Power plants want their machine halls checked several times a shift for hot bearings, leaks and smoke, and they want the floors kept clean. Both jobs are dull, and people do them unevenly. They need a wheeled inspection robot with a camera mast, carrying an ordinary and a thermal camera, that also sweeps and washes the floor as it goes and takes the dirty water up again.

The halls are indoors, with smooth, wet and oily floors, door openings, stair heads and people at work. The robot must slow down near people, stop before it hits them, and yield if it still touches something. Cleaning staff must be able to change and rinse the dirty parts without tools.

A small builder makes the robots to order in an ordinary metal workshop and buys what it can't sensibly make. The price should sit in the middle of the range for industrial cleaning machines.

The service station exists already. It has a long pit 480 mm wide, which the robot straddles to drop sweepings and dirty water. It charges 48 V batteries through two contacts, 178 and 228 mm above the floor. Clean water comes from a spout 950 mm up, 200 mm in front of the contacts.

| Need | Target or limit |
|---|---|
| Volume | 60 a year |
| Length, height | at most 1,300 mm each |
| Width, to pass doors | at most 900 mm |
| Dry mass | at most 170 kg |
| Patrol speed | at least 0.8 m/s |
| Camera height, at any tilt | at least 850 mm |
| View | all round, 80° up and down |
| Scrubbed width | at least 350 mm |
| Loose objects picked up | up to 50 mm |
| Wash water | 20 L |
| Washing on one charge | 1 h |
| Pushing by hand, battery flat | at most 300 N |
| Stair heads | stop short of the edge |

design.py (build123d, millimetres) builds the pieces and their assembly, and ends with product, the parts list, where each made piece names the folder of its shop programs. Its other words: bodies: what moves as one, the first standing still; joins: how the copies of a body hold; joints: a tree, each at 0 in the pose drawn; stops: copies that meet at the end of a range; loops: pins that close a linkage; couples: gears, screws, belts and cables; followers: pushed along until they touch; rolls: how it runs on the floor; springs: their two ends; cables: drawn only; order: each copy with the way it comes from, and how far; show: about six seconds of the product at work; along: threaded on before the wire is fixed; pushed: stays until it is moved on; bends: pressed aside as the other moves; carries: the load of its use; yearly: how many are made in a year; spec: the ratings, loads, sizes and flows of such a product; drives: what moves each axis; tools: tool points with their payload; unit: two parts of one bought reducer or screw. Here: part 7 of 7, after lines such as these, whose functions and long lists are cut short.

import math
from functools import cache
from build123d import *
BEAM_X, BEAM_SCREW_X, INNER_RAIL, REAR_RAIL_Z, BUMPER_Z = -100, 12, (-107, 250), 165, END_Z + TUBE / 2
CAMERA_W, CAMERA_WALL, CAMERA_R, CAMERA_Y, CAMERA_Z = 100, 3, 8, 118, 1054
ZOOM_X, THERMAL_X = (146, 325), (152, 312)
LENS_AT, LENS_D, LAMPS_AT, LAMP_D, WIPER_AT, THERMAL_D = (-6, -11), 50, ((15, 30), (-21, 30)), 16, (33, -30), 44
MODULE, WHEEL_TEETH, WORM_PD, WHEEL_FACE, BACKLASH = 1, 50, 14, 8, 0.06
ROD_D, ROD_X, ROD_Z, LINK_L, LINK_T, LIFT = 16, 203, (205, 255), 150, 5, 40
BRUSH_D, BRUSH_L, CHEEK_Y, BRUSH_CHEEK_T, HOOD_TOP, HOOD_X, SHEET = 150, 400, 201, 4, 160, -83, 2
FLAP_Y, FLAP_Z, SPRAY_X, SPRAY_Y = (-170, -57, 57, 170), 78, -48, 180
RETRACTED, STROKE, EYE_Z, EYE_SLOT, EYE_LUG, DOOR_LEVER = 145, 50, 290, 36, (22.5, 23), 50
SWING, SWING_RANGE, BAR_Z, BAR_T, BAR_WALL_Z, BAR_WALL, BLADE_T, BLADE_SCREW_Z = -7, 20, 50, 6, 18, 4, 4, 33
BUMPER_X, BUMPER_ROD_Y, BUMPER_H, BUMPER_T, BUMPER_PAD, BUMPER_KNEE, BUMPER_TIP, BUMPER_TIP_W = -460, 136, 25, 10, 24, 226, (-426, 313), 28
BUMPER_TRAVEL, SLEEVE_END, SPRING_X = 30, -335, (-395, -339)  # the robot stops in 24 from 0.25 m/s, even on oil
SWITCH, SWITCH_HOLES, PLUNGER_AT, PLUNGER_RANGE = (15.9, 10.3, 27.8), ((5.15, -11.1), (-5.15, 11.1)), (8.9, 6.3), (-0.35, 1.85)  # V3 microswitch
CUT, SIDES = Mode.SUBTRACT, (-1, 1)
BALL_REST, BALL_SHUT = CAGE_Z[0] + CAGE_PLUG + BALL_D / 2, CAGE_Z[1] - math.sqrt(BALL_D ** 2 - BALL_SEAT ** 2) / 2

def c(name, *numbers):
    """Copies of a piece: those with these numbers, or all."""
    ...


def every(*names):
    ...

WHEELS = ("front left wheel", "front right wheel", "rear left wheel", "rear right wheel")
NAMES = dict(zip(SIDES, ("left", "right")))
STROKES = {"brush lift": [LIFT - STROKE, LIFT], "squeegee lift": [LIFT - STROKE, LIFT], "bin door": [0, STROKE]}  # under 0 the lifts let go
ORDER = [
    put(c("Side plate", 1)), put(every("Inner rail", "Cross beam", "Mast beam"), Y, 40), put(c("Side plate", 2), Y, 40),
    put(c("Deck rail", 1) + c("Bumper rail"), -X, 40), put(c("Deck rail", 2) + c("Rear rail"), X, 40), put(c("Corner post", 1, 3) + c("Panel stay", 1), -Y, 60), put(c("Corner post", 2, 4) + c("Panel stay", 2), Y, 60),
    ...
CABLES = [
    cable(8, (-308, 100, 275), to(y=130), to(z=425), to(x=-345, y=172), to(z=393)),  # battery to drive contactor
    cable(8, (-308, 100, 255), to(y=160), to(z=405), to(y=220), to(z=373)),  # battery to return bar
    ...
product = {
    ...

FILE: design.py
    "stops": [
        *[{"joint": name, "at": end, "between": [f"Actuator rod-{k}", f"Actuator case-{k}"]} for k, (name, span) in enumerate(STROKES.items(), 1) for end in span],  # end switches stop them just before
        *[{"joint": f"{side} plunger", "at": end, "between": [f"Switch plunger-{k}", f"Bumper switch-{k}"]} for k, side in enumerate(NAMES.values(), 1) for end in PLUNGER_RANGE],
        *[{"joint": "swing", "at": s * SWING_RANGE - SWING, "between": ["Swing arm-1", "Stop pin-1"]} for s in SIDES],
        *[{"joint": f"{side} rod", "at": end, "between": [f"{piece}-{k}", f"Bumper sleeve-{k}"]} for k, side in enumerate(NAMES.values(), 1) for end, piece in ((0, "Bumper flag"), (BUMPER_TRAVEL, "Bumper rod"))],
        *[{"joint": "float ball", "at": end, "between": ["Float ball-1", seat]} for end, seat in ((0, "Cage plug-1"), (BALL_SHUT - BALL_REST, "Float cage-1"))],
    ],
    "couples": [
        *[{"follows": WHEELS[k + 1], "drive": WHEELS[k - 1], "between": [f"Sprocket-{k + 2}", f"Sprocket-{k}"], "belt": f"Chain-{k}"} for k in (1, 2)],
        *[{"follows": f"{side} servo", "drive": WHEELS[k - 1], "ratio": 40, "between": [f"Reducer pinion-{k}", f"Reducer output-{k}"], "unit": True} for k, side in enumerate(NAMES.values(), 1)],
        *[{"follows": f"{name} worm", "drive": name, "ratio": -WHEEL_TEETH, "between": [f"Worm-{k}", f"Worm wheel-{k}"]} for k, name in enumerate(("pan", "tilt"), 1)],
        *[{"follows": f"{name} rotor", "drive": f"{name} worm", "between": [f"Stepper pulley-{k}", f"Worm pulley-{k}"], "belt": f"Head belt-{k}"} for k, name in enumerate(("pan", "tilt"), 1)],
        {"follows": "brush rotor", "drive": "brush", "between": ["Motor pulley-1", "Brush pulley-1"], "belt": "Brush belt-1"},
    ],
    "followers": [
        *[{"joint": f"{side} plunger", "between": [f"Switch plunger-{k}", f"Bumper flag-{k}"], "toward": 1} for k, side in enumerate(NAMES.values(), 1)],
        {"joint": "swing", "between": ["Centring fork-1", "Centring roller-1"], "pushed": True},
    ],
    "bends": [["Bumper pad-1", copy] for copy in every("Front panel", "Side panel", "Right panel") + c("Corner post", 1, 2) + c("Panel screw", 1, 4) + c("Small rivet nut", 1, 4)] + [["Ramp lip-1", "Bin lip-1"]],
    "springs": [{"copy": f"Bumper spring-{k}", "from": [f"{NAMES[s]} rod", [SPRING_X[0], s * BUMPER_ROD_Y, BUMPER_Z]], "to": ["frame", [SPRING_X[1], s * BUMPER_ROD_Y, BUMPER_Z]]} for k, s in enumerate(SIDES, 1)],
    "drives": [
        *[{"joint": WHEELS[k - 1], "by": [f"Servo stator-{k}", f"Servo rotor-{k}"], "rated": 72, "peak": 140, "speed": 450, "brake": True} for k in (1, 2)],  # 2.4 N m x 40 x 0.9 = 86, less what the chain loses on slipper and shoe
        *[{"joint": name, "by": [f"Stepper case-{k}", f"Stepper rotor-{k}"], "rated": 4.5, "peak": 7, "speed": speed} for k, (name, speed) in enumerate((("pan", 60), ("tilt", 40)), 1)],  # 0.14 N m x 100 x 0.33
        {"joint": "brush", "by": ["Brush stator-1", "Brush rotor-1"], "rated": 3.6, "peak": 7, "speed": 4500},
        *[{"joint": name, "by": [f"Actuator case-{k}", f"Actuator rod-{k}"], "rated": 750, "peak": 750, "speed": 10} for k, name in enumerate(STROKES, 1)],
        {"joint": "wiper", "by": ["Wiper motor-1", "Wiper shaft-1"], "rated": 0.15, "peak": 0.3, "speed": 180},
    ],
    "rolls": {"along": [-1, 0, 0], "wheels": [[name, f"Tyre-{k}"] for k, name in enumerate(WHEELS, 1)]},
    "tools": [{"on": "Zoom face-1", "at": [ZOOM_X[0], LENS_AT[0] - CAMERA_Y, CAMERA_Z + LENS_AT[1]], "payload_kg": 0}],
    "carries": [{"on": ["Clean tank-1"], "newtons": 200}, {"on": ["Recovery tank-1"], "newtons": 200}],
    "cables": CABLES,
    "order": ORDER,
    "show": [
        {"light": True, "seconds": 0.3},
        {"move": {"roll": 250, "brush": 540, "pan": 45, "tilt": 20, "swing": -SWING}, "seconds": 1.2},
        {"move": {"roll": 500, "brush": 1080, "pan": -45, "tilt": -20, "swing": 15}, "seconds": 1.6},
        {"move": {"roll": 520, "left rod": 22, "right rod": 18}, "seconds": 0.2},
        {"move": {"brush lift": LIFT, "squeegee lift": LIFT, "tilt": 30, "wiper": 100}, "seconds": 1.2},
        {"move": {"roll": 370, "left rod": 0, "right rod": 0, "bin door": STROKE, "pan": 0, "tilt": 0, "wiper": 0}, "seconds": 1.5},
    ],
    "spec": {
        "grams": 132000,
        "volts": 48,
        "flows": [{"of": "water", "bar": 1, "in": [SPRAY_X, SPRAY_Y, HOOD_TOP + 18], "out": [SPRAY_X, 25, HOOD_TOP - SHEET - 11.5], "bore": 1.2}],
    },
}
